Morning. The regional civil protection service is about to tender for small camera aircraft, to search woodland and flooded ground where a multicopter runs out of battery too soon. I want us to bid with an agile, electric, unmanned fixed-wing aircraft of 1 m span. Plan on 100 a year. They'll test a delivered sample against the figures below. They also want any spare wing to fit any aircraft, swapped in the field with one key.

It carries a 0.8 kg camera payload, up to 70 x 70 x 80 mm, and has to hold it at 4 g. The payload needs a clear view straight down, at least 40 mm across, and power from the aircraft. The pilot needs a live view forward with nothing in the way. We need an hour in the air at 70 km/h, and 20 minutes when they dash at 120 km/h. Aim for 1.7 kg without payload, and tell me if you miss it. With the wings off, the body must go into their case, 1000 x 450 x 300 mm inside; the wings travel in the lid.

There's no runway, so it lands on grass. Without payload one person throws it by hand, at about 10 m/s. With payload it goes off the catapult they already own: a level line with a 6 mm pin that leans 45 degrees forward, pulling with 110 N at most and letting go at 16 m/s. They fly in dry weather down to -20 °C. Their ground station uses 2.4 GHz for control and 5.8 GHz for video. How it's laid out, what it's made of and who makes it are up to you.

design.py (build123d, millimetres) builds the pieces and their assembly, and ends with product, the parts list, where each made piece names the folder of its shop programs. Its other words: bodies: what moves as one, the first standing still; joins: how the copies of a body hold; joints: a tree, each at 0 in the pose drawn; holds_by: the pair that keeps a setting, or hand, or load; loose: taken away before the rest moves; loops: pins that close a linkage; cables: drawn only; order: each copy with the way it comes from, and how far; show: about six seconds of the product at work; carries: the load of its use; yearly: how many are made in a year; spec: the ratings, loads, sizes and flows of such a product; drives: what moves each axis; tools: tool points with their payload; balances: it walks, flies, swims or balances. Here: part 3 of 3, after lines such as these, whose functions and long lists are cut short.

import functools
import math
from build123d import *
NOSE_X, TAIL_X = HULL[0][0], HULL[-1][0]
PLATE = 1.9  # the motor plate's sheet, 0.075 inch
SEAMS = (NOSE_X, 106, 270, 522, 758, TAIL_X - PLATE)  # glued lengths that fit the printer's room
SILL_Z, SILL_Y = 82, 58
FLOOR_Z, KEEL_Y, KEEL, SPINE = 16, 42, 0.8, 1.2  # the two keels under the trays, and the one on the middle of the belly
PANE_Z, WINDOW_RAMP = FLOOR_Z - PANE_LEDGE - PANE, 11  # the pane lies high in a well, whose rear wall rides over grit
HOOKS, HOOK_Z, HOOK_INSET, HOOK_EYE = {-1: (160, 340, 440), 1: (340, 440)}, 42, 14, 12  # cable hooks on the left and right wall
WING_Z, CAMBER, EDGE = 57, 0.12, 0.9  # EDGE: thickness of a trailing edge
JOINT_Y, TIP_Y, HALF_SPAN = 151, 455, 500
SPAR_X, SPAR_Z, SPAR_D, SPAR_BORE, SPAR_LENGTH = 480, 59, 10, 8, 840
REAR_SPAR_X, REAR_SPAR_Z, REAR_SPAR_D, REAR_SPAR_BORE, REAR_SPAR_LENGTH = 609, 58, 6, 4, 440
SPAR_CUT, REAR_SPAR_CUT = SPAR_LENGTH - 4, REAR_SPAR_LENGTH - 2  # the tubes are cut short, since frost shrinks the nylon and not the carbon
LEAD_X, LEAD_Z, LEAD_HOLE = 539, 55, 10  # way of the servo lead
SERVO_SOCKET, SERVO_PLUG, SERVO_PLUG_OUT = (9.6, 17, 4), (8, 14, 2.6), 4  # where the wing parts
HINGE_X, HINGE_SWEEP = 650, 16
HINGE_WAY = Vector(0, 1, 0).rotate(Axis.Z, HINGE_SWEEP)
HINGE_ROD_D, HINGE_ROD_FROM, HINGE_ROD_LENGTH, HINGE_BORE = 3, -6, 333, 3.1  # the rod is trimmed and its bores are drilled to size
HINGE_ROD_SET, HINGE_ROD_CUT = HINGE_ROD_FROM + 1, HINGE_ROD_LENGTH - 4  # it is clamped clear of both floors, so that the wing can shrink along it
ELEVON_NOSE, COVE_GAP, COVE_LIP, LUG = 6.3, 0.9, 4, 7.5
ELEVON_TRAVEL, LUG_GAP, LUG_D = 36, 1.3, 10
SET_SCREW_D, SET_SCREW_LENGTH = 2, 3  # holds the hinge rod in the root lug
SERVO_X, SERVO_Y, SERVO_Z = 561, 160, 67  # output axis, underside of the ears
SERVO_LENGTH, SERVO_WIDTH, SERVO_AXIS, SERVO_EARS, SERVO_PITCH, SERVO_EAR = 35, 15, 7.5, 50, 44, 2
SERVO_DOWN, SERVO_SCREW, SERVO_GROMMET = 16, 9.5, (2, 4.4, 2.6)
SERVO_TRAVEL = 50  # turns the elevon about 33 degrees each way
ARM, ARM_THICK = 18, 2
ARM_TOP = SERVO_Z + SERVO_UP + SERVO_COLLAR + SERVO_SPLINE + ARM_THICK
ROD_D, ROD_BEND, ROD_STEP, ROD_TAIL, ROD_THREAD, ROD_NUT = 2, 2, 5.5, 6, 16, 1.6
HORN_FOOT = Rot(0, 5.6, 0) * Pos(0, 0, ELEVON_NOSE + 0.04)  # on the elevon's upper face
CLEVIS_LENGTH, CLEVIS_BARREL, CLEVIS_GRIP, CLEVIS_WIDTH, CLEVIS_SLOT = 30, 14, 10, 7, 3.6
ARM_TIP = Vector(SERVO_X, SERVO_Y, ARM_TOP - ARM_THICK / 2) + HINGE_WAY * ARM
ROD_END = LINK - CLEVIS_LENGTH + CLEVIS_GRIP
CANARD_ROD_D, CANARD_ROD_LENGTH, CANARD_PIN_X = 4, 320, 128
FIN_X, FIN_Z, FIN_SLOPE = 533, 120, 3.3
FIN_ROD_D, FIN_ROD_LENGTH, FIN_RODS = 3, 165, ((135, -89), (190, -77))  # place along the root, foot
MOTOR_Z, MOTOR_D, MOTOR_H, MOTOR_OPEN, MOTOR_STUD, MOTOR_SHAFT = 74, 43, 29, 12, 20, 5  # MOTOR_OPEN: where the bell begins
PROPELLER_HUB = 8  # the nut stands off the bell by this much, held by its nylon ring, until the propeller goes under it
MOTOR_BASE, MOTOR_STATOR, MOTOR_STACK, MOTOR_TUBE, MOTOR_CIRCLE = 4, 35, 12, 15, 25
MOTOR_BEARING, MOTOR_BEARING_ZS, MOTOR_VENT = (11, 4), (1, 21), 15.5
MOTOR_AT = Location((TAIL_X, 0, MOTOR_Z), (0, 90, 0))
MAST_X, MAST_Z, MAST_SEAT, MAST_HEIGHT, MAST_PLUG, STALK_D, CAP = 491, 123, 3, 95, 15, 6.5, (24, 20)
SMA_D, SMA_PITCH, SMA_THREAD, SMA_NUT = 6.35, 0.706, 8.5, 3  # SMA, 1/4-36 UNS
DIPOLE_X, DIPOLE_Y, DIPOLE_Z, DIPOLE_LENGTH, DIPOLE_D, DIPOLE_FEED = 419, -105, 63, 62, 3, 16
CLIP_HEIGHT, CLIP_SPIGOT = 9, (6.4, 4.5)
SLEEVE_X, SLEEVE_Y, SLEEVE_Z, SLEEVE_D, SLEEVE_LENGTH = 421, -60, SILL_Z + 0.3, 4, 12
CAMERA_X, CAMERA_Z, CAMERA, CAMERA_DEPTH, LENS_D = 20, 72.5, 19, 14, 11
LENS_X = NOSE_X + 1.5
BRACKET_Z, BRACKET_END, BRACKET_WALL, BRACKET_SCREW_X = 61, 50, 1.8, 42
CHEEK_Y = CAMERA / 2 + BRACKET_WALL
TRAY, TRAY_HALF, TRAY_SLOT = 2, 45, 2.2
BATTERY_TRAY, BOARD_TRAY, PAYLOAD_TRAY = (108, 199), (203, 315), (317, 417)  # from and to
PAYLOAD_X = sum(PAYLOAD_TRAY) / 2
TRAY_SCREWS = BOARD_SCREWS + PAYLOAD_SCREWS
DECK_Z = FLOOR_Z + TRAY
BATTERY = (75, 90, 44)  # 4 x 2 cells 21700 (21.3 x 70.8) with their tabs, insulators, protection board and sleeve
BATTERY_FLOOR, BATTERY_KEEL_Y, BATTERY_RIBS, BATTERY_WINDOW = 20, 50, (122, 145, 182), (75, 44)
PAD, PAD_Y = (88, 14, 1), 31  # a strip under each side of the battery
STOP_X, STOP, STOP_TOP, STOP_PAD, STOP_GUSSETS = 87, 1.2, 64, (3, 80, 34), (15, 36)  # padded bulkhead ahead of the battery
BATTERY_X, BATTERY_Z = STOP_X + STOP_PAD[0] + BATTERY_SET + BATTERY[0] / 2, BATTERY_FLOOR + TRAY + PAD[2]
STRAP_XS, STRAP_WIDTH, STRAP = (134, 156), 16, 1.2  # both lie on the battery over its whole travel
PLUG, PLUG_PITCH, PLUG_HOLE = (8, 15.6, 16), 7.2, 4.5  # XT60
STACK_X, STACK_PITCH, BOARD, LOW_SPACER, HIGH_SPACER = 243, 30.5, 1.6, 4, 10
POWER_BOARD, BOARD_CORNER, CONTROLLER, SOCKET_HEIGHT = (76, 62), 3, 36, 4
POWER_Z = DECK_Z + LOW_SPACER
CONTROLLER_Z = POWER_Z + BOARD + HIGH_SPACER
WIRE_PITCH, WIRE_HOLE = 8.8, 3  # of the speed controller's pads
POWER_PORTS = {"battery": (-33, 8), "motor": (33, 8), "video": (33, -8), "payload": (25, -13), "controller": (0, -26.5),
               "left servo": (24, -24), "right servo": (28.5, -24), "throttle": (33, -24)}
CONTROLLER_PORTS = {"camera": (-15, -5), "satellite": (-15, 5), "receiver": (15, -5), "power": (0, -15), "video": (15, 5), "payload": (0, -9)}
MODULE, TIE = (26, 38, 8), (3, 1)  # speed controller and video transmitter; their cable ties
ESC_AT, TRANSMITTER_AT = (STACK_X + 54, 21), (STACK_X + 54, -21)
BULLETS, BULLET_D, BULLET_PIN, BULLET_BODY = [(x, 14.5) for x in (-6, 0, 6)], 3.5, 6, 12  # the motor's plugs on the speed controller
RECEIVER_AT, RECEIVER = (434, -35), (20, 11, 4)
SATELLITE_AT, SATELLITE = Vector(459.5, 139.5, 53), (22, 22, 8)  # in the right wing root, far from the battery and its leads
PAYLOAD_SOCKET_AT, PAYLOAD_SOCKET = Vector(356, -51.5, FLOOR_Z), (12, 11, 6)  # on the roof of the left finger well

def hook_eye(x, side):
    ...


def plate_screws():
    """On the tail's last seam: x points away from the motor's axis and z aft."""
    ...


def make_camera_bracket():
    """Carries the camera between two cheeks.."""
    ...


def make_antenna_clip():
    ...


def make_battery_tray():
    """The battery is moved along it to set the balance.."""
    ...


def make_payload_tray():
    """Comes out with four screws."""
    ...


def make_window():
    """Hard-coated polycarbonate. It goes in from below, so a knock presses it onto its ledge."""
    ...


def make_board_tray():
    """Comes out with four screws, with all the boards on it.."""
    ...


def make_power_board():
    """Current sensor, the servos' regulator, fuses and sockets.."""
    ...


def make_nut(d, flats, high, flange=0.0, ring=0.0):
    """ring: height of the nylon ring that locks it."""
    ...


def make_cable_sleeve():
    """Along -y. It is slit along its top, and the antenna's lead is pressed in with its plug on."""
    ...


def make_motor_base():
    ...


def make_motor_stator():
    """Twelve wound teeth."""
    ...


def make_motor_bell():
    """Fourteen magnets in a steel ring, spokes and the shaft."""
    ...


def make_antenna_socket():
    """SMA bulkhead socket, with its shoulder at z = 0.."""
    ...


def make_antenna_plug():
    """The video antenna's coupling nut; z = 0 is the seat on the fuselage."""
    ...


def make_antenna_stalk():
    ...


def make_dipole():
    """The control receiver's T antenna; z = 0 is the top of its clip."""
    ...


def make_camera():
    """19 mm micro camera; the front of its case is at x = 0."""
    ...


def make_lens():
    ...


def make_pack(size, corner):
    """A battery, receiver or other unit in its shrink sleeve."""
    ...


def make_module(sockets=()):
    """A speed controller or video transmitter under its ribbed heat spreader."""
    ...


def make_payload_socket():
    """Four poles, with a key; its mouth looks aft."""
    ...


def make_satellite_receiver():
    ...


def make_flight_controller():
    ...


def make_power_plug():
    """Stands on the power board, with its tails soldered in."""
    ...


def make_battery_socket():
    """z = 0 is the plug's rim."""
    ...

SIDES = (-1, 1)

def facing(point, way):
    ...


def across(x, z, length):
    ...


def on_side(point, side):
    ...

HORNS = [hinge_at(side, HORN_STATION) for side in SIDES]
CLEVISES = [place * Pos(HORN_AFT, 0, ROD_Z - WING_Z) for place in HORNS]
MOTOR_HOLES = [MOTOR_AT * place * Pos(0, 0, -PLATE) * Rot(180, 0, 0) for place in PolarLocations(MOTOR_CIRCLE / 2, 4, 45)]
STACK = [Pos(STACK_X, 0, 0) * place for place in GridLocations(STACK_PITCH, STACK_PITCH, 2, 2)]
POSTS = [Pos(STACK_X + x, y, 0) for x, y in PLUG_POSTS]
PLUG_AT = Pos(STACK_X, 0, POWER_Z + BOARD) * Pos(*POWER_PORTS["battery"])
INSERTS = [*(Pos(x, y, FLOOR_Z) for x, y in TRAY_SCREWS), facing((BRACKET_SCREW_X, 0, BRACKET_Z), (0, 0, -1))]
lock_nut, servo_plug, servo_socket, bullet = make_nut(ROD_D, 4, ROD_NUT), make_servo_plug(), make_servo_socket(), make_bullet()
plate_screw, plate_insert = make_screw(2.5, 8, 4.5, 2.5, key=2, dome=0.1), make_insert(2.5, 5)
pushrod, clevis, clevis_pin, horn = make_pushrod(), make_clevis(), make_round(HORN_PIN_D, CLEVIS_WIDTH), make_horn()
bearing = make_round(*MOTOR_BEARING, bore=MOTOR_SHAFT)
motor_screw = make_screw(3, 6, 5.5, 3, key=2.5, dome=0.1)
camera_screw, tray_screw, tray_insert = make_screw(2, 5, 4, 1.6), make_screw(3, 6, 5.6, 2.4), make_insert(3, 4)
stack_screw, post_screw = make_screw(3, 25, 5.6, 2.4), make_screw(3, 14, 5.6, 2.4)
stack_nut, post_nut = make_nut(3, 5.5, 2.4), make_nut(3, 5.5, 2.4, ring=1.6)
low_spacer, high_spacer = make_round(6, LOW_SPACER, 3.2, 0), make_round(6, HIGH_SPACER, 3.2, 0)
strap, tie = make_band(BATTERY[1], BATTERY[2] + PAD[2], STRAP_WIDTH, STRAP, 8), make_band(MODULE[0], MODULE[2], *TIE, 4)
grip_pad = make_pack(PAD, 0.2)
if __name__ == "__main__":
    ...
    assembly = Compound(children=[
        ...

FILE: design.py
        *[place * clevis for place in CLEVISES],  # Clevis
        *[place * across(0, 0, CLEVIS_WIDTH) * clevis_pin for place in CLEVISES],  # Clevis pin
        *[place * horn for place in HORNS],  # Control horn
        MOTOR_AT * make_motor_base(),  # Motor base-1
        MOTOR_AT * make_motor_stator(),  # Motor stator-1
        *[MOTOR_AT * Pos(0, 0, z) * bearing for z in MOTOR_BEARING_ZS],  # Motor bearing
        MOTOR_AT * make_motor_bell(),  # Motor bell-1
        MOTOR_AT * Pos(0, 0, MOTOR_H + PROPELLER_HUB) * make_nut(MOTOR_SHAFT, 8, 5, 11.8, 2.1),  # Propeller nut-1
        *[place * motor_screw for place in MOTOR_HOLES],  # Motor screw
        *[place * plate_insert for place in plate_screws()],  # Plate insert
        *[place * Pos(0, 0, PLATE) * plate_screw for place in plate_screws()],  # Plate screw
        Pos(MAST_X, 0, MAST_Z - MAST_SEAT) * make_antenna_socket(),  # Antenna socket-1
        Pos(MAST_X, 0, MAST_Z) * make_nut(SMA_D, 8, SMA_NUT, 12),  # Antenna nut-1
        Pos(MAST_X, 0, MAST_Z) * make_antenna_plug(),  # Antenna plug-1
        Pos(MAST_X, 0, MAST_Z) * make_antenna_stalk(),  # Video antenna-1
        Pos(DIPOLE_X, DIPOLE_Y, DIPOLE_Z) * make_antenna_clip(),  # Antenna clip-1
        Pos(DIPOLE_X, DIPOLE_Y, DIPOLE_Z + CLIP_HEIGHT) * make_dipole(),  # Control antenna-1
        Pos(SLEEVE_X, SLEEVE_Y, SLEEVE_Z) * make_cable_sleeve(),  # Cable sleeve-1
        Pos(CAMERA_X, 0, BRACKET_Z) * make_camera_bracket(),  # Camera bracket-1
        Pos(CAMERA_X, 0, CAMERA_Z) * make_camera(),  # Camera-1
        facing((LENS_X, 0, CAMERA_Z), (-1, 0, 0)) * make_lens(),  # Camera lens-1
        *[facing((CAMERA_X + CAMERA_DEPTH / 2, side * CHEEK_Y, CAMERA_Z), (0, side, 0)) * camera_screw for side in SIDES],  # Camera screw
        Pos(SATELLITE_AT) * make_satellite_receiver(),  # Satellite receiver-1
        Pos(0, 0, BATTERY_FLOOR) * make_battery_tray(),  # Battery tray-1
        *[Pos(sum(BATTERY_TRAY) / 2, side * PAD_Y, BATTERY_FLOOR + TRAY) * grip_pad for side in SIDES],  # Grip pad
        Pos(STOP_X + STOP_PAD[0] / 2, 0, BATTERY_Z + 2) * make_pack(STOP_PAD, 3),  # Stop pad-1
        Pos(BATTERY_X, 0, BATTERY_Z) * make_pack(BATTERY, 6),  # Battery-1
        *[Pos(x, 0, BATTERY_FLOOR + TRAY) * strap for x in STRAP_XS],  # Battery strap
        PLUG_AT * Pos(0, 0, PLUG[2]) * make_battery_socket(),  # Battery socket-1
        PLUG_AT * make_power_plug(),  # Power plug-1
        Pos(0, 0, FLOOR_Z) * make_payload_tray(),  # Payload tray-1
        Pos(PAYLOAD_X, 0, PANE_Z) * make_window(),  # Window-1
        Pos(PAYLOAD_SOCKET_AT) * make_payload_socket(),  # Payload socket-1
        *[place * tray_insert for place in INSERTS],  # Tray insert
        *[place * Pos(0, 0, TRAY) * tray_screw for place in INSERTS],  # Tray screw
        Pos(0, 0, FLOOR_Z) * make_board_tray(),  # Board tray-1
        *[place * facing((0, 0, FLOOR_Z), (0, 0, -1)) * stack_screw for place in STACK],  # Stack screw
        *[place * facing((0, 0, FLOOR_Z), (0, 0, -1)) * post_screw for place in POSTS],  # Post screw
        *[place * Pos(0, 0, DECK_Z) * low_spacer for place in STACK + POSTS],  # Low spacer
        Pos(STACK_X, 0, POWER_Z) * make_power_board(),  # Power board-1
        *[place * Pos(0, 0, POWER_Z + BOARD) * high_spacer for place in STACK],  # High spacer
        Pos(STACK_X, 0, CONTROLLER_Z) * make_flight_controller(),  # Flight controller-1
        *[place * Pos(0, 0, CONTROLLER_Z + BOARD) * stack_nut for place in STACK],  # Stack nut
        *[place * Pos(0, 0, POWER_Z + BOARD) * post_nut for place in POSTS],  # Post nut
        Pos(*ESC_AT, DECK_Z) * make_module(BULLETS),  # Speed controller-1
        *[Pos(*ESC_AT, DECK_Z) * Pos(x, y, MODULE[2]) * bullet for x, y in BULLETS],  # Motor plug
        Pos(*TRANSMITTER_AT, DECK_Z) * make_module(),  # Video transmitter-1
        *[Pos(*place, DECK_Z) * Rot(0, 0, 90) * tie for place in (ESC_AT, TRANSMITTER_AT)],  # Cable tie
        Pos(*RECEIVER_AT, FLOOR_Z) * make_pack(RECEIVER, 1),  # Control receiver-1
    ])


# ================================================================ the product
def made(name, material="PA12", finish="#303338 plastic"):
    return {name: {"folder": name.lower().replace(" ", "_"), "material": material, "finish": finish}}


def bought(what, material, finish, grams, *threads):
    return {"bought": what, "material": material, "finish": finish, "grams": grams, **({"threads": list(threads)} if threads else {})}


def carbon(d, length, bore=0):
    what = f"carbon tube {d} x {bore} x {length}" if bore else f"carbon rod {d} x {length}"
    return bought(what, "carbon fibre", "black plastic", round(math.pi / 4 * (d * d - bore * bore) * length * 0.00155, 1))


def thread(d, pitch, start, end, male=False):
    return {"male": male, "d": d, "pitch": pitch, "from": list(start), "to": list(end)}

def copies(name, *numbers):
    return [f"{name}-{number}" for number in numbers]


def put(what, way=None, travel=0, **more):
    step = {"put": [what] if isinstance(what, str) else what, **more}
    return {**step, "from": list(way), "travel": travel} if way else step


def lead(d, colours, *corners, flat=(0, 1, 0)):
    """One cable for each core. The cores start side by side along flat, run straight between the corners and bend at over three diameters."""
    colours, points = colours.split(), [Vector(corner) for corner in corners]
    ways, side = [(b - a).normalized() for a, b in zip(points, points[1:])], Vector(flat)
    through = [(points[0], ways[0], side)]
    for corner, before, after in zip(points[1:], ways, ways[1:]):
        angle = before.get_angle(after)
        reach = (2.8 + len(colours) / 2) * d * math.tan(math.radians(angle) / 2)
        turned = side.rotate(Axis((0, 0, 0), before.cross(after)), angle)
        through += [(corner - before * reach, before, side), (corner + after * reach, after, turned)]
        side = turned
    through.append((points[-1], ways[-1], side))
    return [{"d": d, "finish": f"{colour} rubber",
             "through": [["airframe", list(point + side * (k - (len(colours) - 1) / 2) * (d + 0.05)), list(way)] for point, way, side in through]}
            for k, colour in enumerate(colours)]


def power_port(name, up=0.0, aside=0.0):
    x, y = POWER_PORTS[name]
    return (STACK_X + x, y + aside, POWER_Z + BOARD + up)


def controller_port(name, up=0.0):
    x, y = CONTROLLER_PORTS[name]
    return (STACK_X + x, y, CONTROLLER_Z + BOARD + SOCKET_HEIGHT + up)


def on_module(place, x, y, up=0.0):
    return (place[0] + x, place[1] + y, DECK_Z + MODULE[2] + up)


AFT, FORWARD, ABOVE, BELOW = (1, 0, 0), (-1, 0, 0), (0, 0, 1), (0, 0, -1)
FIN_WAY = Vector(ABOVE).rotate(Axis.Y, FIN_SLOPE)
HANDS = ((-1, 1, "Left"), (1, 2, "Right"))  # side, number of the copy, name
SHELLS = ["Nose", "Front fuselage", "Centre fuselage", "Rear fuselage", "Tail cone"]
WING_PIECES = ["front wing root", "rear wing root", "inner wing panel", "outer wing panel", "wing tip", "elevon", "canard"]
SERVO = "digital mini servo 25 g, metal gears, potentiometer, 5 V, 0.45 N m"
MOTOR = "brushless outrunner motor 3512, 1000 KV, 40 A, shaft 5"
VIDEO_ANTENNA = "5.8 GHz stalk antenna with SMA plug"
FPV_CAMERA = "micro camera 19 x 19, 5 V 0.6 W"


def wing_joins(side, n, hand):
    front, rear, inner, outer, tip, elevon, canard = (f"{hand} {name}-1" for name in WING_PIECES)
    glued = [(front, "Centre fuselage-1"), (rear, "Rear fuselage-1"), (front, rear), (inner, outer), (outer, tip), (f"Wing tab-{n}", inner),
             (canard, "Canard rod-1"), (canard, "Nose-1"), (canard, "Front fuselage-1"), (f"Seam pin-{14 + n}", canard), (f"Seam pin-{16 + n}", inner),
             (f"Servo socket-{n}", rear), (f"Control horn-{n}", elevon), (f"Fin rod-{n}", "Rear fuselage-1"), (f"Fin rod-{n}", "Fin-1")]
    return [*([*pair, "glue"] for pair in glued),
            [f"Clevis pin-{n}", f"Clevis-{n}", "press"],  # its knurl gives the interference
            [f"Wing insert-{n}", f"Wing tab-{n}", "press"],  # knurled and melted in
            [f"Hinge insert-{n}", inner, "press"],  # knurled and melted in
            [f"Servo plug-{n}", f"Servo socket-{n}", "press"]]  # held by its spring contacts


def wing_joints(side, n, hand):
    name, way = hand.lower(), on_side(HINGE_WAY, side)
    return [{"name": f"{name} servo", "type": "hinge", "on": "airframe", "moves": f"{name} arm", "at": [SERVO_X, side * SERVO_Y, ARM_TOP],
             "axis": [0, 0, side], "range": [-SERVO_TRAVEL, SERVO_TRAVEL]},  # a positive turn pulls the elevon up
            {"name": f"{name} rod", "type": "ball", "on": f"{name} arm", "moves": f"{name} pushrod", "at": list(on_side(ARM_TIP, side)), "axis": [0, 0, 1],
             "range": {"tilt": [-5, 5], "lean": [-5, 5], "turn": [-60, 60]}},  # the Z-bend rocks in the play of its hole
            {"name": f"{name} elevon", "type": "hinge", "on": "airframe", "moves": f"{name} elevon", "at": [HINGE_X, side * JOINT_Y, WING_Z],
             "axis": list(way * -side), "range": [-ELEVON_TRAVEL, ELEVON_TRAVEL]}]  # free; the servo uses 32 down and 34 up


def wing_steps(side, n, hand):
    """A wing is built on the bench, with its elevon and linkage, and slid onto the spars."""
    out, along, name = (0, side, 0), on_side(HINGE_WAY, side), hand.lower()
    aft = Vector(AFT).rotate(Axis.Z, side * HINGE_SWEEP)
    return [{"group": f"{name} wing", "steps": [
        put(f"{hand} inner wing panel-1"), put(f"Hinge insert-{n}", BELOW, 10),
        {"group": f"{name} tab", "steps": [put(f"Wing tab-{n}"), put(f"Wing insert-{n}", ABOVE, 15)]},
        put(f"@{name} tab", (0, -side, 0), 35), put(f"Seam pin-{16 + n}", out, 15), put(f"{hand} outer wing panel-1", out, 20),
        put(f"{hand} wing tip-1", out, 25),
        {"group": f"{name} elevon", "steps": [put(f"{hand} elevon-1"), put(f"Control horn-{n}", Plane(HORNS[n - 1] * HORN_FOOT).z_dir, 20)]},
        put(f"@{name} elevon", path=[list(aft * (ELEVON_NOSE + COVE_GAP)), [0, 0, 30]]), put(f"Hinge rod-{n}", -along, 345), put(f"Hinge set screw-{n}", BELOW, 10),
        put([f"Servo case-{n}", f"Servo output-{n}"], ABOVE, 35), put(copies("Servo screw", 2 * n - 1, 2 * n), ABOVE, 25),
        {"group": f"{name} linkage", "steps": [put(f"Pushrod-{n}"), put(f"Servo arm-{n}", along=f"Pushrod-{n}"),
                                               put(f"Lock nut-{n}", aft, 25), put(f"Clevis-{n}", aft, 25)]},
        put(f"@{name} linkage", ABOVE, 25), put(f"Clevis pin-{n}", along, 15), put(f"Arm screw-{n}", ABOVE, 15)]},
        put(f"Servo plug-{n}", out, 15),  # it hangs on the servo's slack lead, and is pushed in before the wing is home
        put(f"@{name} wing", out, 310), put(f"Wing bolt-{n}", BELOW, 25)]


def through_hook(x, side, y=0.0, z=0.0):
    """Two corners, between which a lead runs straight through the eye."""
    return [hook_eye(x, side) + Vector(end, y, z) for end in (-9, 9)]


def aft_hooks(side, y=0.0, z=0.0):
    return [corner for x in HOOKS[side][-2:] for corner in through_hook(x, side, y, z)]


def power_leads(pole, colour):
    """14 AWG: the battery's own lead, long enough for its whole travel and to pull its socket, and the link from the power board to the speed controller."""
    y, pad, top = pole * PLUG_PITCH / 2, pole * WIRE_PITCH / 2, BATTERY_Z + BATTERY[2]
    socket, cell = Vector(power_port("battery", 1.5 * PLUG[2], y)), Vector(BATTERY_X + BATTERY[0] / 2 - 2, POWER_PORTS["battery"][1] + y, top)
    return [*lead(3.4, colour, cell, cell + Vector(0, 0, 28), (socket.X, socket.Y, top + 28), socket),
            *lead(3.4, colour, power_port("motor", 0, pad), power_port("motor", 15, pad), on_module(ESC_AT, 4, pad - 12, 12.6), on_module(ESC_AT, 4, pad - 12))]


def motor_lead(k):
    """From its plug along the right wall, and through the motor plate's lower slot."""
    plug, lane, z = Vector(on_module(ESC_AT, *BULLETS[k + 1], BULLET_BODY)), -3.2 * k, MOTOR_Z - MOTOR_VENT
    return lead(3, "black", plug, plug + Vector(0, 0, 14), *aft_hooks(1, lane), (560, 28 + lane, 38), (730, 12 + lane, 50), (785, lane, z), (TAIL_X + MOTOR_BASE + 1, lane, z))


def servo_leads(side, n, hand):
    """The servo's own lead, with a slack loop in the panel, and its extension from the wing root along the left wall to the power board."""
    port, x, y = f"{hand.lower()} servo", SERVO_X - SERVO_AXIS - SERVO_GROMMET[0], side * (SERVO_Y + 35)
    turn, lane = LEAD_X + 6.5, -2.4 + 1.2 * side
    return [*lead(1.1, "orange red brown", (x, side * SERVO_Y, LEAD_Z), (turn, side * SERVO_Y, LEAD_Z), (turn + 4, y, LEAD_Z), (LEAD_X, y, LEAD_Z),
                  (LEAD_X, side * (JOINT_Y + SERVO_PLUG_OUT), LEAD_Z)),
            *lead(1.1, "orange red brown", power_port(port), power_port(port, 22 - 2 * side), *aft_hooks(-1, 0, lane), (515, -34 + 3 * side, HOOK_Z + lane),
                  (LEAD_X, -34 + 8 * side, LEAD_Z), (LEAD_X, side * (JOINT_Y - SERVO_SOCKET[1]), LEAD_Z))]


def camera_lead():
    """Past the battery along the left wall, away from the power leads."""
    return lead(1, "red black yellow", (CAMERA_X + CAMERA_DEPTH, 0, CAMERA_Z + 4), (50, 0, CAMERA_Z + 4), (86, -51, 73), (112, -55, 70),
                *through_hook(HOOKS[-1][0], -1, 0, 2), (STACK_X - 34, -56, 50), controller_port("camera", 18), controller_port("camera"))


def satellite_lead():
    """Out of the wing root, across the bay ahead of the spar, and forward along the left wall."""
    x, y, _ = SATELLITE_AT
    hooks = aft_hooks(-1)[-2::-1]
    return lead(1, "red black white yellow green blue", (x, y - SATELLITE[1] / 2, LEAD_Z), (x, 0, LEAD_Z), (x, -30, HOOK_Z), (x, hooks[0].Y, HOOK_Z), *hooks,
                (STACK_X + 40, -40, 64), controller_port("satellite", 26), controller_port("satellite"), flat=AFT)


def payload_leads():
    """The payload camera's supply from the power board, and its picture and shutter from the flight controller."""
    x, y, z = PAYLOAD_SOCKET_AT + Vector(-PAYLOAD_SOCKET[0] / 2, 0, PAYLOAD_SOCKET[2] / 2)
    return [*lead(1.2, "red black", power_port("payload"), power_port("payload", 12), (x - 42, y + 2, 35), (x - 15, y + 2, z), (x, y + 2, z)),
            *lead(1, "yellow white", controller_port("payload"), controller_port("payload", 20), (x - 42, y - 2, 35), (x - 15, y - 2, z), (x, y - 2, z))]


product = {
    "name": "Fixed-wing canard pusher camera aircraft",
    "yearly": 100,
    "pieces": {
        **{name: entry for piece in [*SHELLS, "Front hatch", "Rear hatch", "Fin", *(f"{hand} {name}" for name in WING_PIECES for *_, hand in HANDS)]
           for name, entry in made(piece).items()},
        **made("Motor plate", "aluminium 5052-H32", "black anodised"), **made("Window", "PC", "clear"),
        **made("Antenna clip", finish="grey plastic"), **made("Wing tab", "PETG"), **made("Camera bracket", "PETG"),
        **made("Battery tray", "plywood", "plywood"), **made("Payload tray", "plywood", "plywood"), **made("Board tray", "plywood", "plywood"),
        "Pushrod": {**made("Pushrod", "stainless steel 304", "stainless steel")["Pushrod"],
                    "threads": [thread(ROD_D, 0.4, (ROD_END - ROD_THREAD, 0, -ROD_STEP / 2), (ROD_END, 0, -ROD_STEP / 2), male=True)]},
        **made("Power board", "FR4", "green"),
        "Wear strip": bought("self-adhesive polyurethane wear tape 70 wide", "TPU", "#26282b plastic", 13.7),
        "Main spar": carbon(SPAR_D, SPAR_CUT, SPAR_BORE),
        "Rear spar": carbon(REAR_SPAR_D, REAR_SPAR_CUT, REAR_SPAR_BORE),
        "Canard rod": carbon(CANARD_ROD_D, CANARD_ROD_LENGTH),
        "Fin rod": carbon(FIN_ROD_D, FIN_ROD_LENGTH),
        "Hinge rod": carbon(HINGE_ROD_D, HINGE_ROD_CUT),
        "Hinge insert": {"bought": f"INSERT M{SET_SCREW_D}x{SET_SCREW_LENGTH}"},
        "Hinge set screw": {"bought": f"ISO4026 M{SET_SCREW_D}x{SET_SCREW_LENGTH}"},  # with a nylon locking patch
        "Seam pin": bought("filament 1.75, cut to 12", "PETG", "black plastic", 0.04),
        "Magnet": {"bought": "MAGNET 6x3"},
        "Wing insert": {"bought": "INSERT M4x6"},
        "Wing bolt": {"bought": "ISO7380 M4x10"},  # with a nylon locking patch
        "Servo case": bought(SERVO, "PA6", "black plastic", 23),
        "Servo output": bought(SERVO, "brass", "brass", 2, thread(2.5, 0.45, (0, 0, ARM_TOP - ARM_THICK - SERVO_Z), (0, 0, ARM_TOP - ARM_THICK - SERVO_Z - 6))),
        "Servo screw": {"bought": "TAPPING 2.2x9.5"},
        "Servo plug": bought("servo plug, 3 poles", "PA6", "black plastic", 0.4),
        "Servo socket": bought("servo socket, 3 poles, on an extension lead", "PA6", "black plastic", 0.6),
        "Servo arm": bought(f"servo arm {ARM}, 25 teeth", "PA6", "white plastic", 0.6),
        "Arm screw": {"bought": "ISO7045 M2.5x6"},  # with thread lock
        "Clevis": bought("nylon clevis M2", "PA6", "white plastic", 0.9, thread(ROD_D, 0.4, (-CLEVIS_LENGTH, 0, 0), (CLEVIS_BARREL - CLEVIS_LENGTH, 0, 0))),
        "Lock nut": {"bought": "ISO4032 M2"},
        "Clevis pin": bought("knurled clevis pin 1.6 x 7", "stainless steel", "stainless steel", 0.1),
        "Control horn": bought("nylon control horn 25", "PA6", "white plastic", 1.2),
        "Motor base": bought(MOTOR, "aluminium 7075", "black anodised", 11,
                             *(thread(3, 0.5, place.position, place.position + Vector(0, 0, MOTOR_BASE)) for place in PolarLocations(MOTOR_CIRCLE / 2, 4, 45))),
        "Motor stator": bought(MOTOR, "copper on silicon steel", "copper", 50),
        "Motor bearing": bought(MOTOR, "bearing steel", "steel", 1.5),
        "Motor bell": bought(MOTOR, "aluminium and steel", "black anodised", 36, thread(MOTOR_SHAFT, 0.8, (0, 0, MOTOR_H), (0, 0, MOTOR_H + MOTOR_STUD), male=True)),
        "Propeller nut": bought("flange nut M5 with nylon ring, DIN 6926", "steel, class 8", "zinc steel", 2.1, thread(MOTOR_SHAFT, 0.8, (0, 0, 0), (0, 0, 5))),
        "Motor screw": {"bought": "ISO4762 M3x6"},  # with thread lock
        "Motor plug": bought("bullet plug 3.5, sleeved, 50 A", "brass", "black plastic", 0.8),
        "Plate insert": {"bought": "INSERT M2.5x5"},
        "Plate screw": {"bought": "ISO4762 M2.5x8"},  # with thread lock
        "Antenna socket": bought("SMA bulkhead socket with pigtail", "brass", "gold", 3, thread(SMA_D, SMA_PITCH, (0, 0, 0), (0, 0, MAST_SEAT + SMA_THREAD), male=True)),
        "Antenna nut": bought("SMA panel nut 1/4-36 with toothed washer", "brass", "gold", 1.1,
                              thread(SMA_D, SMA_PITCH, (0, 0, 0), (0, 0, SMA_NUT))),
        "Antenna plug": bought(VIDEO_ANTENNA, "brass", "gold", 4, thread(SMA_D, SMA_PITCH, (0, 0, SMA_NUT + 0.8), (0, 0, SMA_THREAD))),
        "Video antenna": bought(VIDEO_ANTENNA, "PC", "black plastic", 7),
        "Control antenna": bought("2.4 GHz T antenna", "TPU", "black plastic", 2),
        "Cable sleeve": bought("slit cable sleeve 4 x 1.6 x 12, soft", "PVC", "white plastic", 0.2),
        "Camera": bought(FPV_CAMERA, "ABS", "black plastic", 7,
                         *(thread(2, 0.4, (CAMERA_DEPTH / 2, side * CAMERA / 2, 0), (CAMERA_DEPTH / 2, side * (CAMERA / 2 - 4.5), 0)) for side in SIDES)),
        "Camera lens": bought(FPV_CAMERA, "glass", "clear", 0.2),
        "Camera screw": {"bought": "ISO7045 M2x5"},  # with a nylon locking patch
        "Satellite receiver": bought("satellite receiver with compass 22 x 22, 5 V 0.3 W", "FR4 and ceramic", "beige plastic", 8),
        "Battery": bought("lithium-ion battery pack 4S2P 14.4 V 10 Ah, 50 A, with thermistor, separate charging lead and protection board that stops the charge at 4.25 V a cell", "lithium-ion cells", "blue plastic", 600),
        "Grip pad": bought("self-adhesive anti-slip strip 88 x 14 x 1", "rubber EPDM", "black rubber", 1.4),
        "Stop pad": bought("self-adhesive EVA foam pad 80 x 34 x 3", "foam", "black rubber", 0.8),
        "Payload socket": bought("keyed socket, 4 poles, 3 A, on a lead", "PA6", "white plastic", 0.8),
        "Battery strap": bought("rubber-lined hook-and-loop battery strap 16 x 350", "fabric", "black fabric", 4),
        "Battery socket": bought("XT60 socket, 60 A, with a tag against charging", "PA6", "yellow plastic", 3.5),
        "Power plug": bought("XT60 board plug, 60 A", "brass in PA6", "yellow plastic", 3.5),
        "Tray insert": {"bought": "INSERT M3x4"},
        "Tray screw": {"bought": "ISO7045 M3x6"},  # with a nylon locking patch
        "Stack screw": bought("nylon pan head screw M3 x 25", "PA6", "white plastic", 0.3, thread(3, 0.5, (0, 0, 0), (0, 0, -25), male=True)),  # they carry 26 g of boards
        "Post screw": {"bought": "ISO7045 M3x14"},
        "Low spacer": bought("round spacer M3 x 4, bore 3.2, outside 6, nylon", "PA6", "white plastic", 0.1),
        "High spacer": bought("round spacer M3 x 10, bore 3.2, outside 6, nylon", "PA6", "white plastic", 0.3),
        "Stack nut": bought("nylon hexagon nut M3", "PA6", "white plastic", 0.05, thread(3, 0.5, (0, 0, 0), (0, 0, 2.4))),  # with a drop of locking varnish
        "Post nut": {"bought": "ISO10511 M3"},
        "Flight controller": bought("flight controller 36 x 36 with gyro, accelerometer, barometer and its own regulator, 7 to 26 V 1 W", "FR4", "black plastic", 8),
        "Speed controller": bought("brushless speed controller 50 A, 3 to 6 cells", "FR4 and aluminium", "red anodised", 28),
        "Video transmitter": bought("5.8 GHz video transmitter, 7 to 26 V 5 W", "FR4 and aluminium", "grey anodised", 16),
        "Cable tie": bought("cable tie 3 x 100", "PA6", "black plastic", 0.3),
        "Control receiver": bought("2.4 GHz control receiver, 5 V 0.5 W", "FR4", "black plastic", 1.5),
    },
    "bodies": {
        "airframe": ["Centre fuselage-1"],
        "hatch": ["Front hatch-1", "Rear hatch-1", *copies("Seam pin", 13, 14), *copies("Magnet", 5, 6, 7, 8)],
        "rotor": ["Motor bell-1", "Propeller nut-1"],
        **{f"{hand.lower()} {body}": names for _, n, hand in HANDS for body, names in (
            ("arm", [f"Servo output-{n}", f"Servo arm-{n}", f"Arm screw-{n}"]),
            ("pushrod", [f"Pushrod-{n}", f"Lock nut-{n}", f"Clevis-{n}", f"Clevis pin-{n}"]),
            ("elevon", [f"{hand} elevon-1", f"Control horn-{n}"]))},
    },
    "joins": [
        *([f"{a}-1", f"{b}-1", "glue"] for a, b in [
            *zip(SHELLS, SHELLS[1:]), ("Front hatch", "Rear hatch"), ("Fin", "Rear fuselage"),
            ("Canard rod", "Nose"), ("Window", "Centre fuselage"), ("Battery tray", "Front fuselage"),
            ("Antenna clip", "Left front wing root"), ("Control antenna", "Antenna clip"), ("Cable sleeve", "Centre fuselage")]),
        *([f"{a}-1", f"{b}-1", "glue"] for a, b in [  # self-adhesive or on foam tape, and can be peeled off
            *(("Wear strip", shell) for shell in SHELLS[1:]), ("Stop pad", "Nose"),
            ("Satellite receiver", "Right front wing root"), ("Control receiver", "Centre fuselage"), ("Payload socket", "Centre fuselage")]),
        *([name, "Battery tray-1", "glue"] for name in copies("Grip pad", 1, 2)),  # self-adhesive
        *([f"Seam pin-{k + 1}", f"{SHELLS[k // 3]}-1", "glue"] for k in range(12)),
        *([name, "Front hatch-1", "glue"] for name in copies("Seam pin", 13, 14)),
        *([f"Magnet-{k + 1}", f"{('Front fuselage', 'Centre fuselage', 'Front hatch', 'Rear hatch')[k // 2]}-1", "glue"] for k in range(8)),
        *([f"Tray insert-{k + 1}", f"{held}-1", "press"] for k, held in enumerate([*(SHELLS[1 + (x > SEAMS[2])] for x, _ in TRAY_SCREWS), "Camera bracket"])),  # knurled and melted in
        *([name, "Tail cone-1", "press"] for name in copies("Plate insert", 1, 2, 3, 4)),  # knurled and melted in
        *([name, held, "tie"] for name in copies("Battery strap", 1, 2) for held in ("Battery-1", "Battery tray-1")),
        *([f"Cable tie-{n}", held, "tie"] for n, module in ((1, "Speed controller-1"), (2, "Video transmitter-1")) for held in (module, "Board tray-1")),
        ["Power plug-1", "Power board-1", "solder"],
        ["Battery socket-1", "Power plug-1", "press"],  # held by its spring contacts
        *([name, "Speed controller-1", "press"] for name in copies("Motor plug", 1, 2, 3)),  # spring contacts
        *(join for hand in HANDS for join in wing_joins(*hand)),
    ],
    "joints": [
        {"name": "motor", "type": "hinge", "on": "airframe", "moves": "rotor", "at": [TAIL_X, 0, MOTOR_Z], "axis": [1, 0, 0]},
        *(joint for hand in HANDS for joint in wing_joints(*hand)),
        {"name": "hatch", "type": "slide", "on": "airframe", "moves": "hatch", "at": [SEAMS[2], 0, SILL_Z], "axis": [0, 0, 1], "range": [0, 80],
         "loose": True, "holds_by": ["Magnet-1", "Magnet-5"]},  # one of four pairs, which hold with 36 N together and peel at the notch with about 14
    ],
    "loops": [{"between": [f"{hand.lower()} pushrod", f"{hand.lower()} elevon"], "type": "ball", "at": list(CLEVISES[n - 1].position),
               "axis": list(on_side(HINGE_WAY, side))} for side, n, hand in HANDS],  # the clevis pin rocks in the play of the horn's hole
    "drives": [
        {"joint": "motor", "by": ["Motor base-1", "Motor bell-1"], "rated": 0.25, "peak": 0.38, "speed": 72000},
        *({"joint": f"{hand.lower()} servo", "by": [f"Servo case-{n}", f"Servo output-{n}"], "rated": 0.2, "peak": 0.45, "speed": 500} for _, n, hand in HANDS),
    ],
    "tools": [{"on": "Payload tray-1", "at": [PAYLOAD_X, 0, DECK_Z + 30], "payload_kg": 0.8}],
    "balances": True,  # it flies
    # Battery rail, 14.4 V (16.8 V full), 43 A at most: battery, XT60 pair, shunt, speed controller (40 A, and it limits its own current), three plugged
    #   leads to the motor. No fuse lies in this line, which the flight controls share; there the pack's protection board trips on a short circuit only.
    #   On the pack's separate charging lead, which is left out here, the board also stops the charge at about 4.25 V a cell.
    #   Pulling the XT60 isolates everything; a switch on the radio stops the motor. Four branches have a fuse each:
    #   flight controller (0.3 A, fuse 1 A), video transmitter (0.4 A, 1 A), payload camera (1 A, 2 A), servo regulator (1.6 A, 3 A).
    # Servo rail, 5 V 5 A, from the power board's regulator: two servos (1.7 A each at stall, potentiometer inside).
    # Control rail, 5 V 2 A, from the flight controller's own regulator: nose camera, satellite receiver and control receiver (0.3 A in all).
    # Signals: the flight controller's flat lead brings two servo pulses and the throttle to the power board, and takes back current and voltage.
    # The leads end at their sockets on the boards; the small plugs there are left out
    "cables": [
        *power_leads(1, "red"), *power_leads(-1, "black"),
        *(core for k in (-1, 0, 1) for core in motor_lead(k)),
        *(core for hand in HANDS for core in servo_leads(*hand)),
        *lead(1.1, "white black", power_port("throttle"), power_port("throttle", 15), on_module(ESC_AT, 10, -16.5, 12.6), on_module(ESC_AT, 10, -16.5)),
        *lead(1, "red black black blue green white yellow orange", power_port("controller"), power_port("controller", 10), (STACK_X, -31, 52),
              controller_port("power", 14), controller_port("power"), flat=AFT),
        *lead(1.2, "red black", power_port("video"), power_port("video", 13), on_module(TRANSMITTER_AT, -8, 14, 10.6), on_module(TRANSMITTER_AT, -8, 14)),
        *lead(1, "yellow black", controller_port("video"), controller_port("video", 8), on_module(TRANSMITTER_AT, 0, 14, 21), on_module(TRANSMITTER_AT, 0, 14)),
        *lead(1, "red black white yellow", controller_port("receiver"), controller_port("receiver", 14), *through_hook(HOOKS[-1][1], -1, 0, 1.2),
              (410, -48, HOOK_Z + 1.2), (RECEIVER_AT[0] - 7, RECEIVER_AT[1], 34), (RECEIVER_AT[0] - 7, RECEIVER_AT[1], FLOOR_Z + RECEIVER[2])),
        *camera_lead(), *satellite_lead(), *payload_leads(),
        *lead(1.8, "black", on_module(TRANSMITTER_AT, 8, -14), on_module(TRANSMITTER_AT, 8, -14, 14), *aft_hooks(-1, 0, 3.6),  # coaxial
              (MAST_X + 8, -20, 44), (MAST_X, 0, 90), (MAST_X, 0, MAST_Z - MAST_SEAT - 8)),
        *lead(1.2, "grey", (RECEIVER_AT[0] + 7, RECEIVER_AT[1], FLOOR_Z + RECEIVER[2]), (RECEIVER_AT[0] + 7, RECEIVER_AT[1], 40), (SLEEVE_X, -42, SLEEVE_Z),  # coaxial
              (SLEEVE_X, SLEEVE_Y - SLEEVE_LENGTH - 4, SLEEVE_Z), (DIPOLE_X, DIPOLE_Y + 16, DIPOLE_Z + CLIP_HEIGHT + DIPOLE_FEED),
              (DIPOLE_X, DIPOLE_Y + 11, DIPOLE_Z + CLIP_HEIGHT + DIPOLE_FEED)),
    ],
    "order": [
        put("Centre fuselage-1"), put(copies("Seam pin", 4, 5, 6), FORWARD, 15), put("Front fuselage-1", FORWARD, 20),
        put(copies("Tray insert", *range(1, 9)), ABOVE, 130), put("Antenna socket-1", path=[[0, 0, -20], [50, 0, 0]]), put("Antenna nut-1", ABOVE, 20),
        put(copies("Seam pin", 1, 2, 3), FORWARD, 15), put("Nose-1", FORWARD, 20), put("Stop pad-1", path=[[45, 0, 15], [0, 0, 120]]),
        put(copies("Seam pin", 7, 8, 9), AFT, 15), put("Rear fuselage-1", AFT, 20), put(copies("Seam pin", 10, 11, 12), AFT, 15), put("Tail cone-1", AFT, 20),
        put(copies("Plate insert", 1, 2, 3, 4), AFT, 15), put("Wear strip-1", BELOW, 15), put("Window-1", BELOW, 25),
        # the two spars, waxed, line up the wing roots for gluing; they stay free to slide, and the bolted wings shut them in
        put("Main spar-1", (0, 1, 0), 520), put("Rear spar-1", (0, 1, 0), 300), put("Canard rod-1", (0, 1, 0), 270),
        *(step for side, n, hand in HANDS for step in (
            put(f"{hand} front wing root-1", (0, side, 0), 420), put(f"{hand} rear wing root-1", (0, side, 0), 420), put(f"Servo socket-{n}", (0, side, 0), 25),
            put(f"Seam pin-{14 + n}", (0, side, 0), 80), put(f"{hand} canard-1", (0, side, 0), 80))),
        put(copies("Fin rod", 1, 2), FIN_WAY, 110), put("Fin-1", FIN_WAY, 100),
        put(copies("Magnet", 1, 2, 3, 4), ABOVE, 60),
        put("Battery tray-1", path=[[0, 0, 18], [20, 0, 0], [0, 0, 130]]), put(copies("Grip pad", 1, 2), path=[[0, 0, 18], [20, 0, 0], [0, 0, 130]]),
        # all that follows can be taken off the airframe again, but for the control antenna with its clip and sleeve
        {"group": "motor", "steps": [put("Motor plate-1"), put(["Motor base-1", "Motor stator-1", *copies("Motor bearing", 1, 2), "Motor bell-1"], AFT, 15),
                                     put(copies("Motor screw", 1, 2, 3, 4), FORWARD, 20)]},
        put("@motor", AFT, 25), put(copies("Plate screw", 1, 2, 3, 4), AFT, 60),
        {"group": "camera", "steps": [put("Camera bracket-1"), put("Tray insert-9", BELOW, 10), put(["Camera-1", "Camera lens-1"], ABOVE, 25),
                                      put("Camera screw-1", (0, -1, 0), 12), put("Camera screw-2", (0, 1, 0), 12)]},
        put("@camera", path=[[115, 0, 0], [0, 0, 90]]), put("Tray screw-9", BELOW, 70),
        {"group": "electrics", "steps": [
            put("Board tray-1"), put(copies("Stack screw", 1, 2, 3, 4) + copies("Post screw", 1, 2), BELOW, 30), put(copies("Low spacer", *range(1, 7)), ABOVE, 30),
            {"group": "power", "steps": [put("Power board-1"), put("Power plug-1", ABOVE, 15)]}, put("@power", ABOVE, 30),
            put(copies("High spacer", 1, 2, 3, 4), ABOVE, 30), put("Flight controller-1", ABOVE, 15),
            put(copies("Stack nut", 1, 2, 3, 4) + copies("Post nut", 1, 2), ABOVE, 15),
            put(["Speed controller-1", "Video transmitter-1"], ABOVE, 35), put(copies("Cable tie", 1, 2), in_place="tied")]},
        put("@electrics", ABOVE, 130), put("Payload tray-1", ABOVE, 130), put(copies("Tray screw", *range(1, 9)), ABOVE, 130),
        put(copies("Motor plug", 1, 2, 3), ABOVE, 130), put(["Control receiver-1", "Payload socket-1"], ABOVE, 130), put("Satellite receiver-1", (0, 1, 0), 30),
        put("Cable sleeve-1", ABOVE, 60), put("Antenna clip-1", ABOVE, 30), put("Control antenna-1", ABOVE, 30), put(["Antenna plug-1", "Video antenna-1"], ABOVE, 20),
        *(step for hand in HANDS for step in wing_steps(*hand)),
        put("Battery-1", path=[[0, 0, 3], [20, 0, 0], [0, 0, 130]]),  # it is moved along its tray until the aircraft balances
        put(copies("Battery strap", 1, 2), in_place="threaded"),  # threaded through the tray beforehand, and now closed
        put("Battery socket-1", ABOVE, 110),
        {"group": "hatch", "steps": [put("Front hatch-1"), put(copies("Seam pin", 13, 14), AFT, 15), put("Rear hatch-1", AFT, 20), put(copies("Magnet", 5, 6, 7, 8), BELOW, 15)]},
        put("@hatch", ABOVE, 80), put("Propeller nut-1", AFT, 25),  # the propeller goes under this nut just before flight
    ],
    "show": [
        {"move": {"motor": 720, "left servo": 35, "right servo": 35}, "seconds": 1},
        {"move": {"motor": 2160, "left servo": -35, "right servo": -35}, "seconds": 1.3, "steady": True},
        {"move": {"motor": 3600, "left servo": SERVO_TRAVEL, "right servo": -SERVO_TRAVEL}, "seconds": 1.3, "steady": True},
        {"move": {"motor": 5040, "left servo": -SERVO_TRAVEL, "right servo": SERVO_TRAVEL}, "seconds": 1.4, "steady": True},
        {"move": {"motor": 5760, "left servo": 0, "right servo": 0}, "seconds": 1},
    ],
    "carries": [{"on": ["Payload tray-1"], "newtons": 32}],  # 0.8 kg at 4 g
    "spec": {"grams": 1700, "size": [TAIL_X + MOTOR_H + MOTOR_STUD - NOSE_X, 2 * HALF_SPAN, None], "volts": 14.4,
             "run_hours": 1,  # at 70 km/h; 24 minutes and 48 km at 120 km/h
             "work": [{"drive": f"{hand.lower()} servo", "by": "motor", "out": f"{hand.lower()} elevon", "travel": 60, "newtons": 300, "rated": 450}
                      for *_, hand in HANDS]},  # N mm; the air load on an elevon at full throw and 120 km/h
}
